Hand-over after the visit to a builder of small hydraulic power units

They need a manifold that carries four directional valves on one pump line and one tank line, with an adjustable relief valve built in. Today they pipe four single subplates together, and the joints leak.

**Connections**
- Valves: ISO 4401-03 (D03), up to 48 mm wide, side by side, no locating pin. With sandwich plates the four weigh 15 kg.
- Ports to SAE J1926-1: pump and tank 7/8-14, actuators 3/4-16, pump pressure gauge 9/16-18.
- Pump and tank hoses may come from either end. All actuator hoses leave on one long side.
- The relief valve must fit the common size 10 two-port cavity (7/8-14), because they stock spares. It must come out with the hoses left on.
- It stands on a flat frame, held by four M8 screws. They will drill to suit.

**Duty**
- 207 bar (3,000 psi) working pressure, 310 bar proof test.
- Pump flow up to 40 l/min, and any one station may take all of it.
- The relief valve must open at any chosen pressure from 25 to 190 bar. It is set with a hand tool and locked. Nobody may be able to wind the adjuster out under pressure.
- Wherever the adjuster stands, full pump flow must not push the circuit past 250 bar. That is the limit of their cylinders.
- Filtered mineral oil at 10 to 70 °C, indoors, with oil splashes.

**Room and mass**
- At most 300 mm long, 170 mm wide and 100 mm high, with everything fitted except valves, hoses and gauge.
- At most 4 kg without valves, since one fitter holds it in place while bolting it down.

**Business**
- 1,500 a year.
- A middle-priced product. It has to compete with piped subplates, but a leak costs them more than a small saving would earn.

## Design

**What the brief loads**

At 207 bar, one square millimetre carries 20.7 N. A plugged 7/8-14 port has a 23.9 mm mouth, so its plug is pushed out with 449 mm² × 20.7 = 9.3 kN. The full 40 l/min is 667 cm³/s, and any one station may take it. The valves add 150 N from above.

**Getting four valves into one body**

1. **One solid block.** Four single blocks on tie rods would need sealed joints in both common lines, and leaking joints are the complaint. Stations at 54 mm pitch leave 6 mm between 48 mm valves. The block is 215.9 mm long.

2. **Aluminium 6061-T6, 76.2 mm square.** The bar weighs 7.62 × 7.62 × 21.59 cm × 2.7 = 3.4 kg before drilling. Steel would weigh 9.8 kg, against a limit of 4 kg. Cast aluminium would save some drilling, but a pore could join two passages.

3. **The relief valve goes in the long side opposite the actuator ports.** In an end it would stand out 69 mm and make the product 310 mm long, over the limit. Between stations 1 and 2 it crosses the tank gallery and reaches the pump gallery.

**Reaching two galleries from ports that stand in line**

4. **Two 12 mm galleries run from end to end.** Oil moves at 667,000 / 113 = 5.9 m/s. Both ends have P and T ports, so hoses fit either end and two plugs close the other.

5. **P drops and T leans.** On each valve face P and T lie 8.5 mm to the same side of the block's centre line.
   - The P gallery cannot lie centrally under the P holes, because it would cut the A hole. At 14 mm off centre it catches just over half of each upright P hole.
   - T leans 34° to the other gallery. Upright T holes with cross drillings would need construction plugs, each a possible leak.
   - The leaning bore is 6.2 mm. At 7.5 mm the wall to the A hole would be 10.4 − 7.5 = 2.9 mm; now it is 3.55 mm, and 3.1 mm at the last station, where both holes turn.

6. **The end stations give way to the end ports.** An upright first P hole would break into the end port 12.3 mm below its spotface, inside the 16.7 mm of full thread. It leans 10° inward. The last T hole turns inward too, and the last A hole leans 6° to clear it.

7. **B ports sit above A ports, 44.4 mm apart.** B drops into the upper port. A passes between the galleries to a 10 mm cross drilling. The spacing leaves about 3 mm between the P end port and the nearest A port.

8. **Walls of 3 mm.** A flat strip 7.5 mm wide at proof pressure sees 31 × 7.5² / (2 × 3²) = 97 MPa, well under the alloy's yield of about 275 MPa. Wider curved walls need the proof test; fatigue must be worked out for the builder's pressure cycles.

**A relief valve that shuts tight and cannot be over-set**

9. **Direct-acting poppet.** A pilot-operated valve holds pressure flatter, but adds a second valve and more fine passages. One poppet is simpler.

10. **5 mm seat.** Cracking at 207 bar takes about 415 N. An 8 mm seat would need 1,040 N, and so a thicker, wider spring in a larger bore. The spring is 2.6 mm wire, 13 mm outside, 55 N/mm. One turn of the M12 × 1 adjuster changes the setting by 28 bar.

11. **The jet leaves square to the axis.** The cone curves into a flat deflector, so the jet does not pull the poppet shut. A 0.8 mm orifice drains the spring chamber to tank and damps chatter.

12. **Fixed stops at both ends.** A collar inside the housing keeps the adjuster captive, with cracking at 8 bar. A wire ring halts the follower at 7.6 mm of compression: 7.6 × 55 = 418 N, or 209 bar. The spring is then 29.2 mm long and solid at 9.5 × 2.6 = 24.7 mm, so the 1.5 mm lift still leaves 3 mm.

13. **Seat and guide in one hard sleeve.** It screws into the housing. The nose O-ring is squeezed from 1.78 to 1.39 mm (22%), with a PTFE back-up ring on its tank side.

**Standing on the frame**

14. **Two bent steel feet, 2 mm thick.** Each takes two M8 × 16 bolts into an end face. The bolts enter 10.4 mm, and the threads stop about 3 mm short of the A ports. The feet end 5 mm below the end-port spotfaces and hold the block 9.6 mm off the frame.

**Making 1,500 a year**

- Block: sawn from extruded bar, milled on six faces, drilled and tapped from five, with a jig for the six leaning holes. Every passage is straight from a face. Crossings are deburred and flushed by hand, then the block is clear anodised.
- Valve faces: flat to 0.01 mm in 100 mm, Ra 0.8, for the valves' own O-rings.
- Feet: laser-cut, bent, tumbled, zinc plated. One thickness, holes clear of the bend.
- Housing, follower, adjuster: turned from free-cutting steel, zinc plated.
- Sleeve and poppet: turned, hardened, ground. Guide and seat are ground in one holding.
- Spring: coiled, ends ground, preset, graded to 2% by load.
- Bought: bolts, washers, locknut, stop ring, plugs, NBR O-rings, back-up ring.

**Order of assembly**

1. Wash the block and check that each passage reaches only its own ports.
2. Screw the greased adjuster into the housing from inside; add the locknut outside.
3. Push in the follower with its O-ring, snap in the stop ring, add the spring and fill with oil.
4. Fit the nose rings and poppet to the sleeve. Screw it home with threadlocker to 15 Nm.
5. Fit the housing O-ring and screw the cartridge into the block to 35 Nm.
6. Fit two port plugs and the gauge plug.
7. Bolt on the feet, then test, set, lock and cap.

**Check against the brief**

- Four D03 faces for 48 mm valves, no pin: met, 54 mm pitch.
- Ports to SAE J1926-1, either-end supply, actuator hoses on one side: met. The P and T spotfaces are the standard's 34 mm. At 32 mm a wide-headed fitting could ride on the rim and leak at 207 bar. Side by side they leave 35 − 34 = 1 mm between them, and 47.7 − 17 − 25.4 = 5.3 mm above the feet. Every sealing taper ends 2.5 mm deep in the standard's short 45° step; run straight on to the thread, the 7/8-14 taper would be 3.1 mm deep.
- Size 10 cavity: to be tested with their stocked spares. Removal with hoses on: met, as no hose leaves on that side.
- 207 bar working, 310 bar proof: to be tested, with a blanked cartridge in the cavity.
- 40 l/min through one station: to be tested. The leaning T holes are the tight spot, at 667,000 / 30.2 = 22 m/s.
- Opening from 25 to 190 bar: met, 8 to 209 bar between stops, or 205 with the weakest spring.
- At most 250 bar at full flow: to be tested. Expected 209 + 2% for the spring + about 7 for full flow = 220 bar, plus any tank back pressure. Whether the wire ring holds against a forced key has to be calculated first.
- Hand tool, lock, captive adjuster: met, by a 5 mm key, an M12 locknut and a 13 mm collar that cannot pass the M12 thread.
- Oil, temperature, splashes: met by NBR seals (about −30 to 100 °C), anodising and zinc.
- Size: met, 266.7 × 148.5 × 85.8 mm with the adjuster fully out, within 300 × 170 × 100 mm.
- Mass: met, 3.4 kg against 4 kg.
- 15 kg of valves, four M8 screws: met. With all 184 N on one foot, the section through its bolt holes sees 184 × 18 / (58.8 × 2² / 6) = 84 MPa, against 235 MPa. The foot bolts' heads leave 7 mm beside each floor screw's axis, so use socket-head screws.
- Middle price: not costed; it needs a costing against four piped subplates before release.

Still open:
- A 25 bar setting rises to about 47 bar at full flow, because the poppet must lift some 0.8 mm against 28 bar per millimetre. Low settings should be made at working flow, but at 40 l/min even the outer stop gives about 8 + 26 = 34 bar, as a lower pressure needs more lift. If the builder wants 25 bar there, the spring must be softer.
- Tank back pressure adds to the setting, so at full flow it must stay under 250 − 220 = 30 bar; the builder has yet to give it.
- Dumping full flow at 190 bar puts 190 × 40 / 600 = 13 kW into the oil, so it must be brief. The power unit's tank needs a temperature switch that stops the pump when the oil passes 70 °C. The fitting instructions, not written yet, must demand it, and the builder must be asked to fit it. Without one, only an attentive operator ends a long dump.

design.py (build123d, millimetres) builds the pieces and their assembly, and ends with product, the parts list, where each made piece names the folder of its shop programs. Its other words: bodies: what moves as one, the first standing still; joins: how the copies of a body hold; joints: a tree, each at 0 in the pose drawn; after: joints that move first; holds_by: the pair that keeps a setting, or hand, or load; flexible: thin and springy; stops: copies that meet at the end of a range; followers: pushed along until they touch; springs: their two ends; order: each copy with the way it comes from, and how far; show: about six seconds of the product at work; comes_out: pulls right out; part_of: the larger machine; carries: the load of its use; yearly: how many are made in a year; spec: the ratings, loads, sizes and flows of such a product.

FILE: design.py
"""Four-station D03 parallel manifold with a direct-acting relief cartridge: 207 bar, 40 l/min."""
from collections import namedtuple
from math import cos, radians, sqrt, tan

from build123d import *

# Block, about its centre: x across, y along, valve face up
SIDE, LENGTH, EDGE = 76.2, 215.9, 0.5
HALF, END = SIDE / 2, LENGTH / 2
STATIONS, PITCH = 4, 54
STATION_Y = [(i - (STATIONS - 1) / 2) * PITCH for i in range(STATIONS)]
FIRST, LAST = STATION_Y[0], STATION_Y[-1]
POINT, JIG_POINT = 140, 118  # of the drills

# Valve face, ISO 4401-03 (D03, NG6) without the pin hole; y from the station's middle
FACE_X = -13  # first row of screws
SCREWS = [(FACE_X, -15.5), (FACE_X, 15.5), (FACE_X + 40.5, 16.25), (FACE_X + 40.5, -16.25)]
A_X, PT_X, B_X, PT_Y = FACE_X + 12.7, FACE_X + 21.5, FACE_X + 30.2, 10.4
OIL_D, OIL_SINK = 7.5, 8
TAP_LEAD = 2  # pitches: a bottoming tap goes this far past thread_depth, which is full thread
Tapped = namedtuple("Tapped", "thread pitch drill thread_depth depth sink")
M5 = Tapped(5, 0.8, 4.2, 16, 19, 5.4)
M8 = Tapped(8, 1.25, 6.8, 10.8, 15.2, 8.6)  # stays 3 clear of the A ports

# O-ring boss ports, SAE J1926-1; depths from the spotface
SPOT_DEPTH = 0.5
TAPER_DEPTH = 2.5  # of the sealing taper; a 45 degree step leads on to the thread
PORT_X = 17.5  # P right, T left
WORK_Z = 22.2  # B above the middle, A below
Port = namedtuple("Port", "thread pitch drill thread_depth depth mouth taper spot")
SAE10 = Port(22.225, 1.814, 20.5, 16.7, 23.2, 23.9, 15, 34)  # P and T, 7/8-14
SAE8 = Port(19.05, 1.588, 17.5, 14.3, 20.4, 20.6, 15, 30)  # A and B, 3/4-16; the core opens into the B hole
SAE6 = Port(14.288, 1.411, 12.9, 12.7, 24, 15.6, 12, 25)  # gauge, 9/16-18; the core opens into the P gallery

# Passages
GALLERY_D, P_GALLERY_X = 12, 14  # P is set in to meet the upright P holes
T_GALLERY_X = -19.2  # set out to clear the lead-in of the cartridge's nose seal
WORK_D, OVERRUN = 10, 3  # cross drillings to A; a drill goes on past the axis that it meets
WORK_DEPTH = HALF - A_X + OVERRUN
OIL_HOLES = {"P": (PT_X, -PT_Y, HALF + OVERRUN), "T": (PT_X, PT_Y, HALF),  # x, y, depth
             "A": (A_X, 0, HALF + WORK_Z + OVERRUN), "B": (B_X, 0, HALF - WORK_Z + OVERRUN)}
# Holes that lean under an upright mouth: bore, lean, heading from -x. Each T leans over to its gallery; the first P
# and the last T lean inward, to come out behind the end ports' full thread, and the last A gives way to that T
MOUTH_DEPTH, T_SLANT = 3, (6.2, 34)
SLANTS = {**{("T", y): (*T_SLANT, 0) for y in STATION_Y},
          ("P", FIRST): (7, 10, -115), ("T", LAST): (*T_SLANT, 13), ("A", LAST): (7, 6, 90)}
A_DRILL_Y = [*STATION_Y[:-1], LAST - 3.5]  # the last is set over in its port to meet the leaning A

# Relief cavity, size 10-2; depths from the counterbore's floor
RELIEF_Y, RELIEF_SINK = FIRST + PITCH / 2, 2.5
CAVITY = SAE10._replace(spot=34, thread_depth=14.5, depth=22.5)  # the tap runs out in the undercut
RING_D, RING_W = 26, CAVITY.depth - CAVITY.thread_depth  # undercut that takes T round the cartridge
NOSE_BORE, NOSE_FROM, NOSE_TO, FEED_D = 15.88, 24, 33.3, 14
FEED_DEPTH = HALF - RELIEF_SINK + P_GALLERY_X
LEAD = 30  # lead-in for O-rings, a side
LEAD_D = NOSE_BORE + 2 * (NOSE_FROM - CAVITY.depth) * tan(radians(LEAD))

# Feet
FOOT_LEG, FOOT_T, FOOT_BEND, FOOT_CORNER, FOOT_HOLE = 25.4, 2, 1.6, 3, 8.7
BOLT_X, BOLT_Z, BOLT_HEIGHT, FLOOR_HOLE_Y = 30.15, -30.2, 17.5, 18
BOLT_L, WASHER_T, SPRING_WASHER_T = 16, 1.6, 2
AXIS_Z = BOLT_HEIGHT - BOLT_Z  # the block's centre above the floor

# Cartridge: z runs outward from the shoulder that bears in the cavity
BARREL_D, HEX_AF, HEX_FROM, HEX_TO, BARREL_END, BARREL_EDGE = 25, 25.4, 9, 25, 50.5, 0.8
NECK_D = 25.3  # its end is the shoulder, left square for bearing area; tightened to 35 Nm
HEX_R = HEX_AF / 2 / cos(radians(30))
HEX_EDGE = (HEX_R - BARREL_D / 2) * tan(radians(30))
STUD_END, UNDERCUT_D, UNDERCUT_W = -14, 19.5, 2.8
FINE = 1  # pitch of the sleeve's and the adjuster's threads
PILOT_BORE, PILOT_BORE_TO, PILOT_EDGE = 17.5, -11, 0.4  # centres the sleeve, true to the 7/8-14 thread
SLEEVE_THREAD, SLEEVE_TAP_TO = 17, -2.8
SPRING_BORE, BORE_END, REAM_SHORT, REAM_STOCK = 15, 42.5, 1, 0.3
BREAK, ROOT_R = 0.3, 0.5  # chamfer on small turned edges; radius at hardened shoulders
SOCKET_DEPTH, CHIP_ROOM = 5, 1.5  # hexagon sockets
SOCKET_PLAY, SOCKET_PILOT, SOCKET_SINK = 0.08, 0.2, 1.2  # flats, drill and countersink, over the key's size

# Seat sleeve: oil enters at the nose, through the socket by which the sleeve is screwed home to 15 Nm
SLEEVE_TOP, RELIEF_W, SLEEVE_FLANGE_D, SLEEVE_FLANGE_T = -5, 2, 19.5, 1.5
PILOT_D, PILOT_TO = 17.47, -11.5
NOSE_D, NOSE_END, SLEEVE_KEY = 15.8, -32, 6
GROOVE_D, GROOVE_FROM, GROOVE_TO, BACKUP_T = 13.1, -28.6, -25, 1.2  # the back-up ring lies toward T
GUIDE_BORE, GUIDE_EDGE, SEAT_D, SEAT_Z, SEAT_LAND = 11, 0.5, 5, -22, 0.05
CHAMBER_D, CHAMBER_TO, OUTLET_D, OUTLET_Z = 12.4, -16, 4.5, -19  # the jet's room and its four outlets

# Poppet, as seated. Its 90 degree cone curves into a flat deflector, which sends the jet off square to the axis and
# so cancels its closing force: at 40 l/min the pressure stands about 7 bar over cracking at 207 bar, and 22 at 21
LIFT, POINT_D, CONE_D, DEFLECTOR_D, DEFLECTOR_R = 1.5, 2, 7, 10, 1
GUIDE_D, GUIDE_FROM = 10.97, -17
FLANGE_D, FLANGE_FROM, FLANGE_TO, FLANGE_EDGE = 15.7, -4, -2, 0.5
SPIGOT_D, SPIGOT_L, SPIGOT_R = 7.5, 4, 0.3  # they keep the spring 0.35 clear of the stop ring
DRAIN_D, DRAIN_Z, ORIFICE_D = 4, -19.5, 0.8  # oil pumped through the orifice damps the poppet in 2 ms
ORIFICE_Z = DRAIN_Z + 1
STOP_Z = FLANGE_TO - FLANGE_EDGE + LIFT  # here the housing's cone is as wide as the flange

# Adjuster, follower and spring: 55 N/mm, 28 bar a turn. As drawn it cracks at 44 bar; the stops lie at 8 and 209 bar
SCREW_D, THREAD_END, TIP_D, TIP_END, NUT_AF, NUT_T = 12, 63, 10, 70, 17, 6
ADJUSTER_KEY, TURNS_OUT, TURNS_IN = 5, 1.3, 6
COLLAR_D, COLLAR_T, PAD_D, PAD_T = 13, 1.5, 5, 0.5  # its room is greased, and breathes through the thread
COLLAR_TO = BORE_END - TURNS_OUT * FINE
PAD_Z = COLLAR_TO - COLLAR_T - PAD_T
FOLLOWER_D, FOLLOWER_L, SEAL_GROOVE_D, SEAL_GROOVE_W = 14.93, 6, 12.5, 2
FOLLOWER_Z = PAD_Z - FOLLOWER_L
SPRING_D, WIRE, COILS, SPRING_FREE = 13, 2.6, 7.5, 36.8  # preset, and graded to 2% at the stop's length
SPRING_L = FOLLOWER_Z - FLANGE_TO
SNAP_WIRE, SNAP_GAP, FOLLOWER_EDGE = 1, 6, 0.5  # wire ring, the inward stop
SNAP_Z = FOLLOWER_Z - TURNS_IN * FINE + FOLLOWER_EDGE + (SPRING_BORE - FOLLOWER_D) / 2 - SNAP_WIRE / sqrt(2)
RAMP = 20  # far side of its groove: leads the follower's O-ring on, and lets the wire be pushed out

# Bought seals in NBR 90 (AS568 -910, -906, -014 and a metric one: bore, cord) and SAE J514 plugs
RING_910, RING_906, RING_014, RING_FOLLOWER = (19.18, 2.46), (11.89, 1.98), (12.42, 1.78), (12, 1.5)
Plug = namedtuple("Plug", "port head_d head_t length undercut_d undercut_w socket")
PLUG10 = Plug(SAE10, 25.4, 4, 12.7, UNDERCUT_D, UNDERCUT_W, 9.53)
PLUG6 = Plug(SAE6, 17.5, 4, 9.9, 12.2, 2.5, 6.35)


def point_length(d, point=POINT):
    return d / 2 / tan(radians(point / 2))


def turned(profile):
    """Revolves an outline of (diameter, z) or (diameter, z, fillet), closed along the z axis."""
    ends = [(0, profile[-1][1]), (0, profile[0][1])]
    outline = dict.fromkeys([(d / 2, z) for d, z, *_ in profile] + ends)
    with BuildPart() as part:
        with BuildSketch(Plane.XZ) as section:
            Polygon(*outline, align=None)
            for d, z, radius in (point for point in profile if len(point) == 3):
                fillet(section.vertices().sort_by_distance((d / 2, z))[0], radius)
        revolve(axis=Axis.Z)
    return part.part


def drilled(d, depth, sink=None):
    """Outline of a drilled hole, down from z = 0."""
    mouth = [(sink, 0), (d, (d - sink) / 2)] if sink else [(d, 0)]
    return mouth + [(d, -depth), (0, -depth - point_length(d))]


def tap_tip(hole):
    return hole.thread_depth + TAP_LEAD * hole.pitch


def tapped(hole):
    return (drilled(hole.thread, tap_tip(hole), hole.sink)[:-1]
            + [(hole.drill, -tap_tip(hole))] + drilled(hole.drill, hole.depth)[1:])


def boss_port(port, sink=SPOT_DEPTH):
    """Outline of an O-ring boss, down from its spotface."""
    throat = port.mouth - 2 * TAPER_DEPTH * tan(radians(port.taper))
    return [(port.spot, sink), (port.spot, 0), (port.mouth, 0), (throat, -TAPER_DEPTH),
            (port.thread, -TAPER_DEPTH - (throat - port.thread) / 2),
            (port.thread, -tap_tip(port)), (port.drill, -tap_tip(port)), (port.drill, -port.depth)]


def boss_stud(port, end, undercut_d, undercut_w):
    """Outline of the thread that goes into an O-ring boss, from its end to its shoulder."""
    run = (port.thread - undercut_d) / 2
    return [(undercut_d, end), (port.thread, end + run), (port.thread, -undercut_w - run),
            (undercut_d, -undercut_w), (undercut_d, 0)]


def on_end(sign, x, z=0, sink=0):
    return Plane((x, sign * (END - sink), z), x_dir=(1, 0, 0), z_dir=(0, sign, 0)).location


def on_side(sign, y, z=0, sink=0):
    return Plane((sign * (HALF - sink), y, z), x_dir=(0, 1, 0), z_dir=(sign, 0, 0)).location


def upright_depth(name, y):
    return MOUTH_DEPTH if (name, y) in SLANTS else OIL_HOLES[name][2]


def slanted(name, y):
    """Place, bore and length of a leaning oil hole."""
    (x, dy, depth), (d, lean, heading) = OIL_HOLES[name], SLANTS[name, y]
    return Pos(x, y + dy, HALF) * Rot(0, 0, heading) * Rot(0, lean, 0), d, depth / cos(radians(lean))


def make_block():
    cavity = boss_port(CAVITY, RELIEF_SINK)[:5] + [
        (CAVITY.thread, -CAVITY.thread_depth), (RING_D, -CAVITY.thread_depth), (RING_D, -CAVITY.depth),
        (LEAD_D, -CAVITY.depth), (NOSE_BORE, -NOSE_FROM), (NOSE_BORE, -NOSE_TO), (FEED_D, -NOSE_TO),
        *drilled(FEED_D, FEED_DEPTH)[1:]]
    with BuildPart() as block:
        Box(SIDE, LENGTH, SIDE)
        chamfer(block.edges(), EDGE)

        def cut(outline, places):
            cutter = turned(outline)
            with Locations(*places):
                add(cutter, mode=Mode.SUBTRACT)

        # Ends: P and T, their galleries, the feet's threads; the far end is alike
        cut(boss_port(SAE10), [on_end(s, x, sink=SPOT_DEPTH) for s in (-1, 1) for x in (-PORT_X, PORT_X)])
        cut([(GALLERY_D, 0), (GALLERY_D, -LENGTH)], [on_end(-1, x) for x in (T_GALLERY_X, P_GALLERY_X)])
        cut(tapped(M8), [on_end(s, x, BOLT_Z) for s in (-1, 1) for x in (-BOLT_X, BOLT_X)])
        # Right side: work ports and gauge port
        cut(boss_port(SAE8), [on_side(1, y, z, SPOT_DEPTH) for y in STATION_Y for z in (-WORK_Z, WORK_Z)])
        cut(drilled(WORK_D, WORK_DEPTH), [on_side(1, y, -WORK_Z) for y in A_DRILL_Y])
        cut(boss_port(SAE6), [on_side(1, RELIEF_Y, sink=SPOT_DEPTH)])
        # Left side: the relief cavity crosses T and ends in P
        cut(cavity, [on_side(-1, RELIEF_Y, sink=RELIEF_SINK)])
        # Valve faces
        cut(tapped(M5), [(x, y + dy, HALF) for y in STATION_Y for x, dy in SCREWS])
        for name, (x, dy, _) in OIL_HOLES.items():
            for y in STATION_Y:
                cut(drilled(OIL_D, upright_depth(name, y), OIL_SINK), [(x, y + dy, HALF)])
        for place, d, length in (slanted(*hole) for hole in SLANTS):
            cut([(d, d), (d, -length), (0, -length - point_length(d, JIG_POINT))], [place])
    return block.part


def make_foot():
    """The upright's back lies on y = 0, the sole on z = 0."""
    with BuildPart() as foot:
        with BuildSketch(Plane.YZ) as section:
            Polygon((0, 0), (0, FOOT_LEG), (-FOOT_T, FOOT_LEG), (-FOOT_T, FOOT_T),
                    (-FOOT_LEG, FOOT_T), (-FOOT_LEG, 0), align=None)
            fillet(section.vertices().sort_by_distance((0, 0))[0], FOOT_BEND + FOOT_T)
            fillet(section.vertices().sort_by_distance((-2 * FOOT_T, 2 * FOOT_T))[0], FOOT_BEND)
        extrude(amount=HALF, both=True)
        fillet(foot.edges().filter_by(Axis.Z).group_by(Axis.Y)[0]
               + foot.edges().filter_by(Axis.Y).group_by(Axis.Z)[-1], FOOT_CORNER)
        with Locations((0, -FLOOR_HOLE_Y, 0), Pos(0, 0, BOLT_HEIGHT) * Rot(90, 0, 0)):
            with Locations((-BOLT_X, 0), (BOLT_X, 0)):
                Hole(FOOT_HOLE / 2, 2 * FOOT_T)
    return foot.part


def stop_cone(d):
    """z at which the housing's lead-in, which also stops the poppet, is d across."""
    return STOP_Z + (FLANGE_D - d) / 2 / tan(radians(LEAD))


def snap_groove():
    """Outline of the stop ring's groove: square where the ring bears, ramped where the O-ring climbs out."""
    floor, near, far = SPRING_BORE + SNAP_WIRE, SNAP_Z - SNAP_WIRE / 2, SNAP_Z + SNAP_WIRE / 2
    return [(SPRING_BORE, near), (floor, near), (floor, far), (SPRING_BORE, far + SNAP_WIRE / 2 / tan(radians(RAMP)))]


def make_housing():
    core = SLEEVE_THREAD - FINE
    with BuildPart() as housing:
        add(turned(boss_stud(CAVITY, STUD_END, UNDERCUT_D, UNDERCUT_W) + [
            (NECK_D, 0), (NECK_D, HEX_FROM),
            (2 * HEX_R, HEX_FROM + HEX_EDGE), (2 * HEX_R, HEX_TO - HEX_EDGE), (BARREL_D, HEX_TO),
            (BARREL_D, BARREL_END - BARREL_EDGE), (BARREL_D - 2 * BARREL_EDGE, BARREL_END)]))
        with BuildSketch():
            RegularPolygon(HEX_R, 6)
        extrude(amount=BARREL_END, both=True, mode=Mode.INTERSECT)
        add(turned([
            (PILOT_BORE + 2 * PILOT_EDGE, STUD_END), (PILOT_BORE, STUD_END + PILOT_EDGE), (PILOT_BORE, PILOT_BORE_TO),
            (SLEEVE_THREAD, PILOT_BORE_TO + (PILOT_BORE - SLEEVE_THREAD) / 2), (SLEEVE_THREAD, SLEEVE_TAP_TO),
            (core, SLEEVE_TAP_TO), (core, stop_cone(core)), (SPRING_BORE, stop_cone(SPRING_BORE)), *snap_groove(),
            (SPRING_BORE, BORE_END - REAM_SHORT), (SPRING_BORE - REAM_STOCK, BORE_END - REAM_SHORT),
            (SPRING_BORE - REAM_STOCK, BORE_END), (SCREW_D, BORE_END), (SCREW_D, BARREL_END)]), mode=Mode.SUBTRACT)
    return housing.part


def socket(key):
    """Room for a hexagon key, down from z = 0."""
    with BuildPart() as room:
        add(turned(drilled(key + SOCKET_PILOT, SOCKET_DEPTH + CHIP_ROOM, key + SOCKET_SINK)))
        with BuildSketch():
            RegularPolygon((key + SOCKET_PLAY) / 2, 6, major_radius=False)
        extrude(amount=-SOCKET_DEPTH)
    return room.part


def make_sleeve():
    root, flange = SLEEVE_THREAD - 1.5 * FINE, STUD_END - SLEEVE_FLANGE_T
    with BuildPart() as sleeve:
        add(turned([
            (NOSE_D - 2 * BREAK, NOSE_END), (NOSE_D, NOSE_END + BREAK), (NOSE_D, GROOVE_FROM),
            (GROOVE_D, GROOVE_FROM), (GROOVE_D, GROOVE_TO), (NOSE_D, GROOVE_TO), (NOSE_D, flange, ROOT_R),
            (SLEEVE_FLANGE_D, flange), (SLEEVE_FLANGE_D, STUD_END), (PILOT_D, STUD_END, BREAK),
            (PILOT_D, PILOT_TO - BREAK), (PILOT_D - 2 * BREAK, PILOT_TO), (root, PILOT_TO), (root, PILOT_TO + RELIEF_W),
            (SLEEVE_THREAD, PILOT_TO + RELIEF_W), (SLEEVE_THREAD, SLEEVE_TOP - 0.75 * FINE), (root, SLEEVE_TOP)]))
        add(turned([
            (GUIDE_BORE + 2 * GUIDE_EDGE, SLEEVE_TOP), (GUIDE_BORE, SLEEVE_TOP - GUIDE_EDGE), (GUIDE_BORE, CHAMBER_TO),
            (CHAMBER_D, CHAMBER_TO, ROOT_R), (CHAMBER_D, SEAT_Z, ROOT_R), (SEAT_D + 2 * SEAT_LAND, SEAT_Z),
            (SEAT_D, SEAT_Z - SEAT_LAND), (SEAT_D, NOSE_END)]), mode=Mode.SUBTRACT)
        with Locations(Pos(0, 0, NOSE_END) * Rot(180, 0, 0)):
            add(socket(SLEEVE_KEY), mode=Mode.SUBTRACT)
        with Locations(Pos(0, 0, OUTLET_Z) * Rot(90, 0, 0), Pos(0, 0, OUTLET_Z) * Rot(0, 90, 0)):
            Hole(OUTLET_D / 2, NOSE_D)
    return sleeve.part


def cone_z(d):
    """z at which the seated poppet's cone is d across."""
    return SEAT_Z - SEAT_LAND + (d - SEAT_D) / 2


def make_poppet():
    top = FLANGE_TO + SPIGOT_L
    with BuildPart() as poppet:
        add(turned([
            (POINT_D, cone_z(POINT_D)), (CONE_D, cone_z(CONE_D), DEFLECTOR_R), (DEFLECTOR_D, cone_z(CONE_D)),
            (DEFLECTOR_D, GUIDE_FROM - (GUIDE_D - DEFLECTOR_D) / 2), (GUIDE_D, GUIDE_FROM), (GUIDE_D, FLANGE_FROM, ROOT_R),
            (FLANGE_D, FLANGE_FROM), (FLANGE_D, FLANGE_TO - FLANGE_EDGE),
            (FLANGE_D - 2 * FLANGE_EDGE * tan(radians(LEAD)), FLANGE_TO),
            (SPIGOT_D, FLANGE_TO, SPIGOT_R), (SPIGOT_D, top - BREAK), (SPIGOT_D - 2 * BREAK, top)]))
        # The spring chamber drains to T through the poppet
        with Locations((0, 0, top)):
            add(turned(drilled(DRAIN_D, top - DRAIN_Z)), mode=Mode.SUBTRACT)
        with Locations(Pos(0, 0, ORIFICE_Z) * Rot(0, 90, 0)):
            Cylinder(ORIFICE_D / 2, DEFLECTOR_D, align=(Align.CENTER, Align.CENTER, Align.MIN), mode=Mode.SUBTRACT)
    return poppet.part


def make_follower():
    """The spring bears on z = 0."""
    land = (FOLLOWER_L - SEAL_GROOVE_W) / 2
    return turned([
        (SPIGOT_D - 2 * BREAK, -SPIGOT_L), (SPIGOT_D, BREAK - SPIGOT_L), (SPIGOT_D, 0, SPIGOT_R),
        (FOLLOWER_D - 2 * FOLLOWER_EDGE, 0), (FOLLOWER_D, FOLLOWER_EDGE), (FOLLOWER_D, land), (SEAL_GROOVE_D, land),
        (SEAL_GROOVE_D, FOLLOWER_L - land), (FOLLOWER_D, FOLLOWER_L - land),
        (FOLLOWER_D, FOLLOWER_L - BREAK), (FOLLOWER_D - 2 * BREAK, FOLLOWER_L)])


def make_adjuster():
    root = SCREW_D - 1.5 * FINE
    with BuildPart() as adjuster:
        add(turned([
            (PAD_D, PAD_Z), (COLLAR_D, PAD_Z + PAD_T), (COLLAR_D, COLLAR_TO), (root, COLLAR_TO),
            (root, COLLAR_TO + RELIEF_W), (SCREW_D, COLLAR_TO + RELIEF_W), (SCREW_D, THREAD_END - 0.75 * FINE),
            (root, THREAD_END), (TIP_D, THREAD_END), (TIP_D, TIP_END - BARREL_EDGE),
            (TIP_D - 2 * BARREL_EDGE, TIP_END)]))
        with Locations((0, 0, TIP_END)):
            add(socket(ADJUSTER_KEY), mode=Mode.SUBTRACT)
    return adjuster.part


def make_ring(bore, outside, height, gap=0):
    """Spring, washers and back-up ring."""
    with BuildPart() as ring:
        with BuildSketch():
            Circle(outside / 2)
            Circle(bore / 2, mode=Mode.SUBTRACT)
            if gap:
                Rectangle(outside, gap, align=(Align.MIN, Align.CENTER), mode=Mode.SUBTRACT)
        extrude(amount=height)
    return ring.part


def make_spring():
    return make_ring(SPRING_D - 2 * WIRE, SPRING_D, SPRING_L)


def make_o_ring(bore, cord):
    with BuildPart() as ring:
        Torus((bore + cord) / 2, cord / 2)
    return ring.part


def make_stop_ring():
    with BuildPart() as ring:
        Torus(SPRING_BORE / 2, SNAP_WIRE / 2)
        Box(SPRING_BORE, SNAP_GAP, SPRING_BORE, align=(Align.MIN, Align.CENTER, Align.CENTER), mode=Mode.SUBTRACT)
    return ring.part


def hex_corner(af):
    """Width across the corners, and the height of the chamfer on them."""
    corner = af / cos(radians(30))
    return corner, (corner - af) / 2 * tan(radians(35))


def make_hexagon(af, height):
    """Chamfered on both faces."""
    corner, edge = hex_corner(af)
    with BuildPart() as hexagon:
        add(turned([(af, 0), (corner, edge), (corner, height - edge), (af, height)]))
        with BuildSketch():
            RegularPolygon(corner / 2, 6)
        extrude(amount=height, mode=Mode.INTERSECT)
    return hexagon.part


def make_bolt():
    with BuildPart() as bolt:
        add(make_hexagon(13, 5.3))
        Cylinder(M8.thread / 2, BOLT_L, align=(Align.CENTER, Align.CENTER, Align.MAX))
        chamfer(bolt.edges().sort_by(Axis.Z)[0], 0.6)
    return bolt.part


def make_locknut():
    with BuildPart() as nut:
        add(make_hexagon(NUT_AF, NUT_T))
        Hole(SCREW_D / 2)
    return nut.part


def make_plug(size):
    with BuildPart() as plug:
        add(turned(boss_stud(size.port, -size.length, size.undercut_d, size.undercut_w) + [
            (size.head_d, 0), (size.head_d, size.head_t - EDGE), (size.head_d - 2 * EDGE, size.head_t)]))
        with BuildSketch(Plane.XY.offset(size.head_t)):
            RegularPolygon(size.socket / 2, 6, major_radius=False)
        extrude(amount=-size.socket, mode=Mode.SUBTRACT)
    return plug.part


if __name__ == "__main__":
    centre = Pos(0, 0, AXIS_Z)
    relief = centre * on_side(-1, RELIEF_Y, sink=RELIEF_SINK)
    gauge = centre * on_side(1, RELIEF_Y, sink=SPOT_DEPTH)
    spares = [centre * on_end(1, x, sink=SPOT_DEPTH) for x in (-PORT_X, PORT_X)]
    bolts = [centre * on_end(s, x, BOLT_Z, -FOOT_T) for s in (-1, 1) for x in (-BOLT_X, BOLT_X)]
    foot, bolt, plug = make_foot(), make_bolt(), make_plug(PLUG10)
    washer, spring_washer = make_ring(8.4, 16, WASHER_T), make_ring(8.2, 14.2, SPRING_WASHER_T, gap=0.8)
    boss_ring, backup = make_o_ring(*RING_910), make_ring(GROOVE_D + 0.05, NOSE_BORE - 0.03, BACKUP_T, gap=0.2)
    assembly = Compound(children=[
        centre * make_block(),  # Block-1
        Pos(0, -END, 0) * foot,  # Foot-1
        Pos(0, END, 0) * Rot(0, 0, 180) * foot,  # Foot-2
        *[at * washer for at in bolts],  # Washer
        *[at * Pos(0, 0, WASHER_T) * Rot(0, 0, -90) * spring_washer for at in bolts],  # Spring washer
        *[at * Pos(0, 0, WASHER_T + SPRING_WASHER_T) * bolt for at in bolts],  # Bolt
        relief * Rot(0, 0, 5) * make_housing(),  # Relief housing-1
        relief * make_sleeve(),  # Seat sleeve-1
        relief * make_poppet(),  # Poppet-1
        relief * Pos(0, 0, FLANGE_TO) * make_spring(),  # Spring-1
        relief * Pos(0, 0, FOLLOWER_Z) * make_follower(),  # Follower-1
        relief * Pos(0, 0, SNAP_Z) * make_stop_ring(),  # Stop ring-1
        relief * make_adjuster(),  # Adjuster-1
        relief * Pos(0, 0, BARREL_END) * Rot(0, 0, -15) * make_locknut(),  # Locknut-1
        relief * Pos(0, 0, FOLLOWER_Z + FOLLOWER_L / 2) * make_o_ring(*RING_FOLLOWER),  # Follower O-ring-1
        relief * Pos(0, 0, (GROOVE_FROM + GROOVE_TO - BACKUP_T) / 2) * make_o_ring(*RING_014),  # Nose O-ring-1
        relief * Pos(0, 0, GROOVE_TO - BACKUP_T) * backup,  # Back-up ring-1
        *[at * Pos(0, 0, -RING_910[1] / 2) * boss_ring for at in [relief, *spares]],  # Boss O-ring
        *[at * plug for at in spares],  # Port plug
        gauge * make_plug(PLUG6),  # Gauge plug-1
        gauge * Pos(0, 0, -RING_906[1] / 2) * make_o_ring(*RING_906),  # Gauge O-ring-1
    ])

OUT, IN, BAR = [-1, 0, 0], [1, 0, 0], 207
TOP_Z, TURN = AXIS_Z + HALF, 360
UNLOCKED = (TURNS_IN + 0.25) * TURN


def on_relief(z):
    return [RELIEF_SINK - HALF - z, RELIEF_Y, AXIS_Z]


def thread(male, d, pitch, start, end):
    return {"male": male, "d": d, "pitch": pitch, "from": [0, 0, start], "to": [0, 0, end]}


def bought_plug(name, size):
    return {"bought": name, "material": "steel", "finish": "zinc steel",
            "threads": [thread(True, size.port.thread, size.port.pitch, -size.undercut_w, -size.length)]}


def o_ring(size):
    return {"bought": "ORING %gx%g" % size, "material": "rubber NBR", "finish": "black rubber"}


def put(copy, way, travel=30):
    return {"put": [copy], "from": way, "travel": travel}


def flow(start, end, bore, **valve):
    return {"of": "mineral oil", "bar": BAR, "in": start, "out": end, "bore": bore, **valve}


def valve_hole(name, y):
    x, dy, _ = OIL_HOLES[name]
    return [x, y + dy, TOP_Z - 1]


P_IN, T_OUT = [PORT_X, 5 - END, AXIS_Z], [-PORT_X, 5 - END, AXIS_Z]

product = {
    "name": "Four-station D03 hydraulic manifold with relief valve",
    "yearly": 1500,
    "part_of": "hydraulic power unit",
    "pieces": {
        "Block": {"folder": "block", "material": "aluminium 6061-T6", "finish": "aluminium"},  # clear anodised
        "Foot": {"folder": "foot", "material": "mild steel S235", "finish": "yellow zinc steel"},
        "Relief housing": {"folder": "housing", "material": "free-cutting steel 11SMnPb30", "finish": "zinc steel",
                           "threads": [thread(True, CAVITY.thread, CAVITY.pitch, -UNDERCUT_W, STUD_END),
                                       thread(False, SLEEVE_THREAD, FINE, PILOT_BORE_TO, SLEEVE_TAP_TO),
                                       thread(False, SCREW_D, FINE, BORE_END, BARREL_END)]},
        "Seat sleeve": {"folder": "sleeve", "material": "case-hardening steel 16MnCr5", "finish": "steel",
                        "threads": [thread(True, SLEEVE_THREAD, FINE, PILOT_TO + RELIEF_W, SLEEVE_TOP)]},
        "Poppet": {"folder": "poppet", "material": "bearing steel 100Cr6", "finish": "steel"},
        "Spring": {"folder": "spring", "material": "spring steel", "finish": "steel"},  # chrome-silicon wire
        "Follower": {"folder": "follower", "material": "free-cutting steel 11SMnPb30", "finish": "zinc steel"},
        "Adjuster": {"folder": "adjuster", "material": "free-cutting steel 11SMnPb30", "finish": "zinc steel",
                     "threads": [thread(True, SCREW_D, FINE, COLLAR_TO + RELIEF_W, THREAD_END)]},
        "Locknut": {"bought": "hexagon thin nut M12x1, 17 across flats", "material": "steel", "finish": "zinc steel",
                    "threads": [thread(False, SCREW_D, FINE, 0, NUT_T)]},
        "Stop ring": {"bought": "round-wire snap ring 15 x 1 for bores", "material": "spring steel", "finish": "steel",
                      "flexible": True},
        "Bolt": {"bought": "ISO4017 M8x16"},
        "Washer": {"bought": "ISO7089 M8"},
        "Spring washer": {"bought": "spring lock washer DIN 127 M8", "material": "spring steel", "finish": "zinc steel"},
        "Port plug": bought_plug("hollow hex plug SAE J514 -10", PLUG10),
        "Gauge plug": bought_plug("hollow hex plug SAE J514 -6", PLUG6),
        "Boss O-ring": o_ring(RING_910),
        "Gauge O-ring": o_ring(RING_906),
        "Nose O-ring": o_ring(RING_014),
        "Follower O-ring": o_ring(RING_FOLLOWER),
        "Back-up ring": {"bought": "PTFE back-up ring -014, scarf cut", "material": "PTFE", "finish": "white plastic",
                         "flexible": True},
    },
    "bodies": {"frame": ["Block-1"], "poppet": ["Poppet-1"], "follower": ["Follower-1", "Follower O-ring-1"],
               "adjuster": ["Adjuster-1"], "locknut": ["Locknut-1"]},
    "joins": [["Seat sleeve-1", "Relief housing-1", "glue"]],  # screwed home, with threadlocker
    "joints": [
        {"name": "lift", "type": "slide", "on": "frame", "moves": "poppet", "at": on_relief(SEAT_Z), "axis": OUT,
         "range": [0, LIFT]},
        {"name": "setting", "type": "screw", "on": "frame", "moves": "adjuster", "at": on_relief(BARREL_END),
         "axis": IN, "pitch": FINE, "range": [-TURNS_OUT * TURN, TURNS_IN * TURN], "after": {"lock": UNLOCKED},
         "holds_by": ["Locknut-1", "Relief housing-1"]},
        {"name": "lock", "type": "screw", "on": "adjuster", "moves": "locknut", "at": on_relief(BARREL_END),
         "axis": OUT, "pitch": FINE, "range": [0, (THREAD_END - BARREL_END) / FINE * TURN], "comes_out": True},
        {"name": "preload", "type": "slide", "on": "frame", "moves": "follower", "at": on_relief(PAD_Z), "axis": IN,
         "range": [-TURNS_OUT * FINE, TURNS_IN * FINE]},
    ],
    "followers": [{"joint": "preload", "between": ["Follower-1", "Adjuster-1"], "toward": -1}],
    "stops": [{"joint": "lift", "at": 0, "between": ["Poppet-1", "Seat sleeve-1"]},
              {"joint": "lift", "at": LIFT, "between": ["Poppet-1", "Relief housing-1"]},
              {"joint": "setting", "at": -TURNS_OUT * TURN, "between": ["Adjuster-1", "Relief housing-1"]},
              {"joint": "preload", "at": TURNS_IN * FINE, "between": ["Follower-1", "Stop ring-1"]},
              {"joint": "lock", "at": 0, "between": ["Locknut-1", "Relief housing-1"]}],
    "springs": [{"copy": "Spring-1", "from": ["poppet", on_relief(FLANGE_TO)], "to": ["follower", on_relief(FOLLOWER_Z)]}],
    "order": [
        {"put": ["Block-1"]},
        {"group": "piston", "steps": [{"put": ["Follower-1"]}, put("Follower O-ring-1", OUT, 10)]},
        {"group": "nose", "steps": [{"put": ["Seat sleeve-1"]}, put("Back-up ring-1", IN), put("Nose O-ring-1", IN),
                                    put("Poppet-1", OUT)]},
        {"group": "cartridge", "steps": [
            {"put": ["Relief housing-1"]}, put("Adjuster-1", IN, 90), put("Locknut-1", OUT), put("@piston", IN, 60),
            put("Stop ring-1", IN, 50), put("Spring-1", IN, 60), put("@nose", IN), put("Boss O-ring-1", IN, 50)]},
        put("@cartridge", OUT, 55),
        *[step for i in (1, 2) for step in (
            {"group": f"plug {i}", "steps": [{"put": [f"Port plug-{i}"]}, put(f"Boss O-ring-{i + 1}", [0, -1, 0])]},
            put(f"@plug {i}", [0, 1, 0]))],
        {"group": "gauge", "steps": [{"put": ["Gauge plug-1"]}, put("Gauge O-ring-1", OUT)]},
        put("@gauge", IN),
        *[{"put": copies, "from": [0, s, 0], "travel": 30} for s, n in ((-1, 1), (1, 2)) for copies in (
            [f"Foot-{n}"], *[[f"{name}-{2 * n - 1}", f"{name}-{2 * n}"] for name in ("Washer", "Spring washer", "Bolt")])],
    ],
    "show": [{"move": {"lock": 4.25 * TURN}, "seconds": 1.5}, {"move": {"setting": 4 * TURN}, "seconds": 2},
             {"move": {"lock": 4 * TURN}, "seconds": 0.5}, {"move": {"lift": LIFT}, "seconds": 1},
             {"move": {"lift": 0}, "seconds": 1}],
    "carries": [{"on": ["Block-1"], "newtons": 150}],  # four valves with their sandwich plates
    "spec": {
        "size": [HALF + PLUG6.head_t - SPOT_DEPTH - on_relief(TIP_END)[0], LENGTH + 2 * FOOT_LEG, TOP_Z],
        "grams": 3400,
        "mates": [*[["Block-1", "NG6 subplate", [FACE_X + 20.25, y, TOP_Z], [0, 0, 1]] for y in STATION_Y],
                  ["Block-1", "cavity 10", on_relief(0), OUT], ["Seat sleeve-1", "cartridge 10", on_relief(0), OUT],
                  ["Block-1", "7/8-14"], ["Block-1", "3/4-16"], ["Block-1", "9/16-18"]],
        # The adjuster is turned with a 5 mm hexagon key; the oil lifts the poppet
        "work": [{"drive": "setting", "by": "hand", "out": "preload", "travel": (TURNS_OUT + TURNS_IN) * FINE}],
        "loads": [{"in": "Block-1", "bar": BAR}, {"in": "Relief housing-1", "bar": BAR}],
        "flows": [flow(P_IN, T_OUT, 4, open={"lift": LIFT}, shut={"lift": 0}),
                  *[path for y in (FIRST, LAST) for path in (
                      flow(P_IN, valve_hole("P", y), 6), flow(valve_hole("T", y), T_OUT, 6),
                      flow(valve_hole("A", y), [HALF - 5, y, AXIS_Z - WORK_Z], 6),
                      flow(valve_hole("B", y), [HALF - 5, y, AXIS_Z + WORK_Z], 6))]],
    },
}
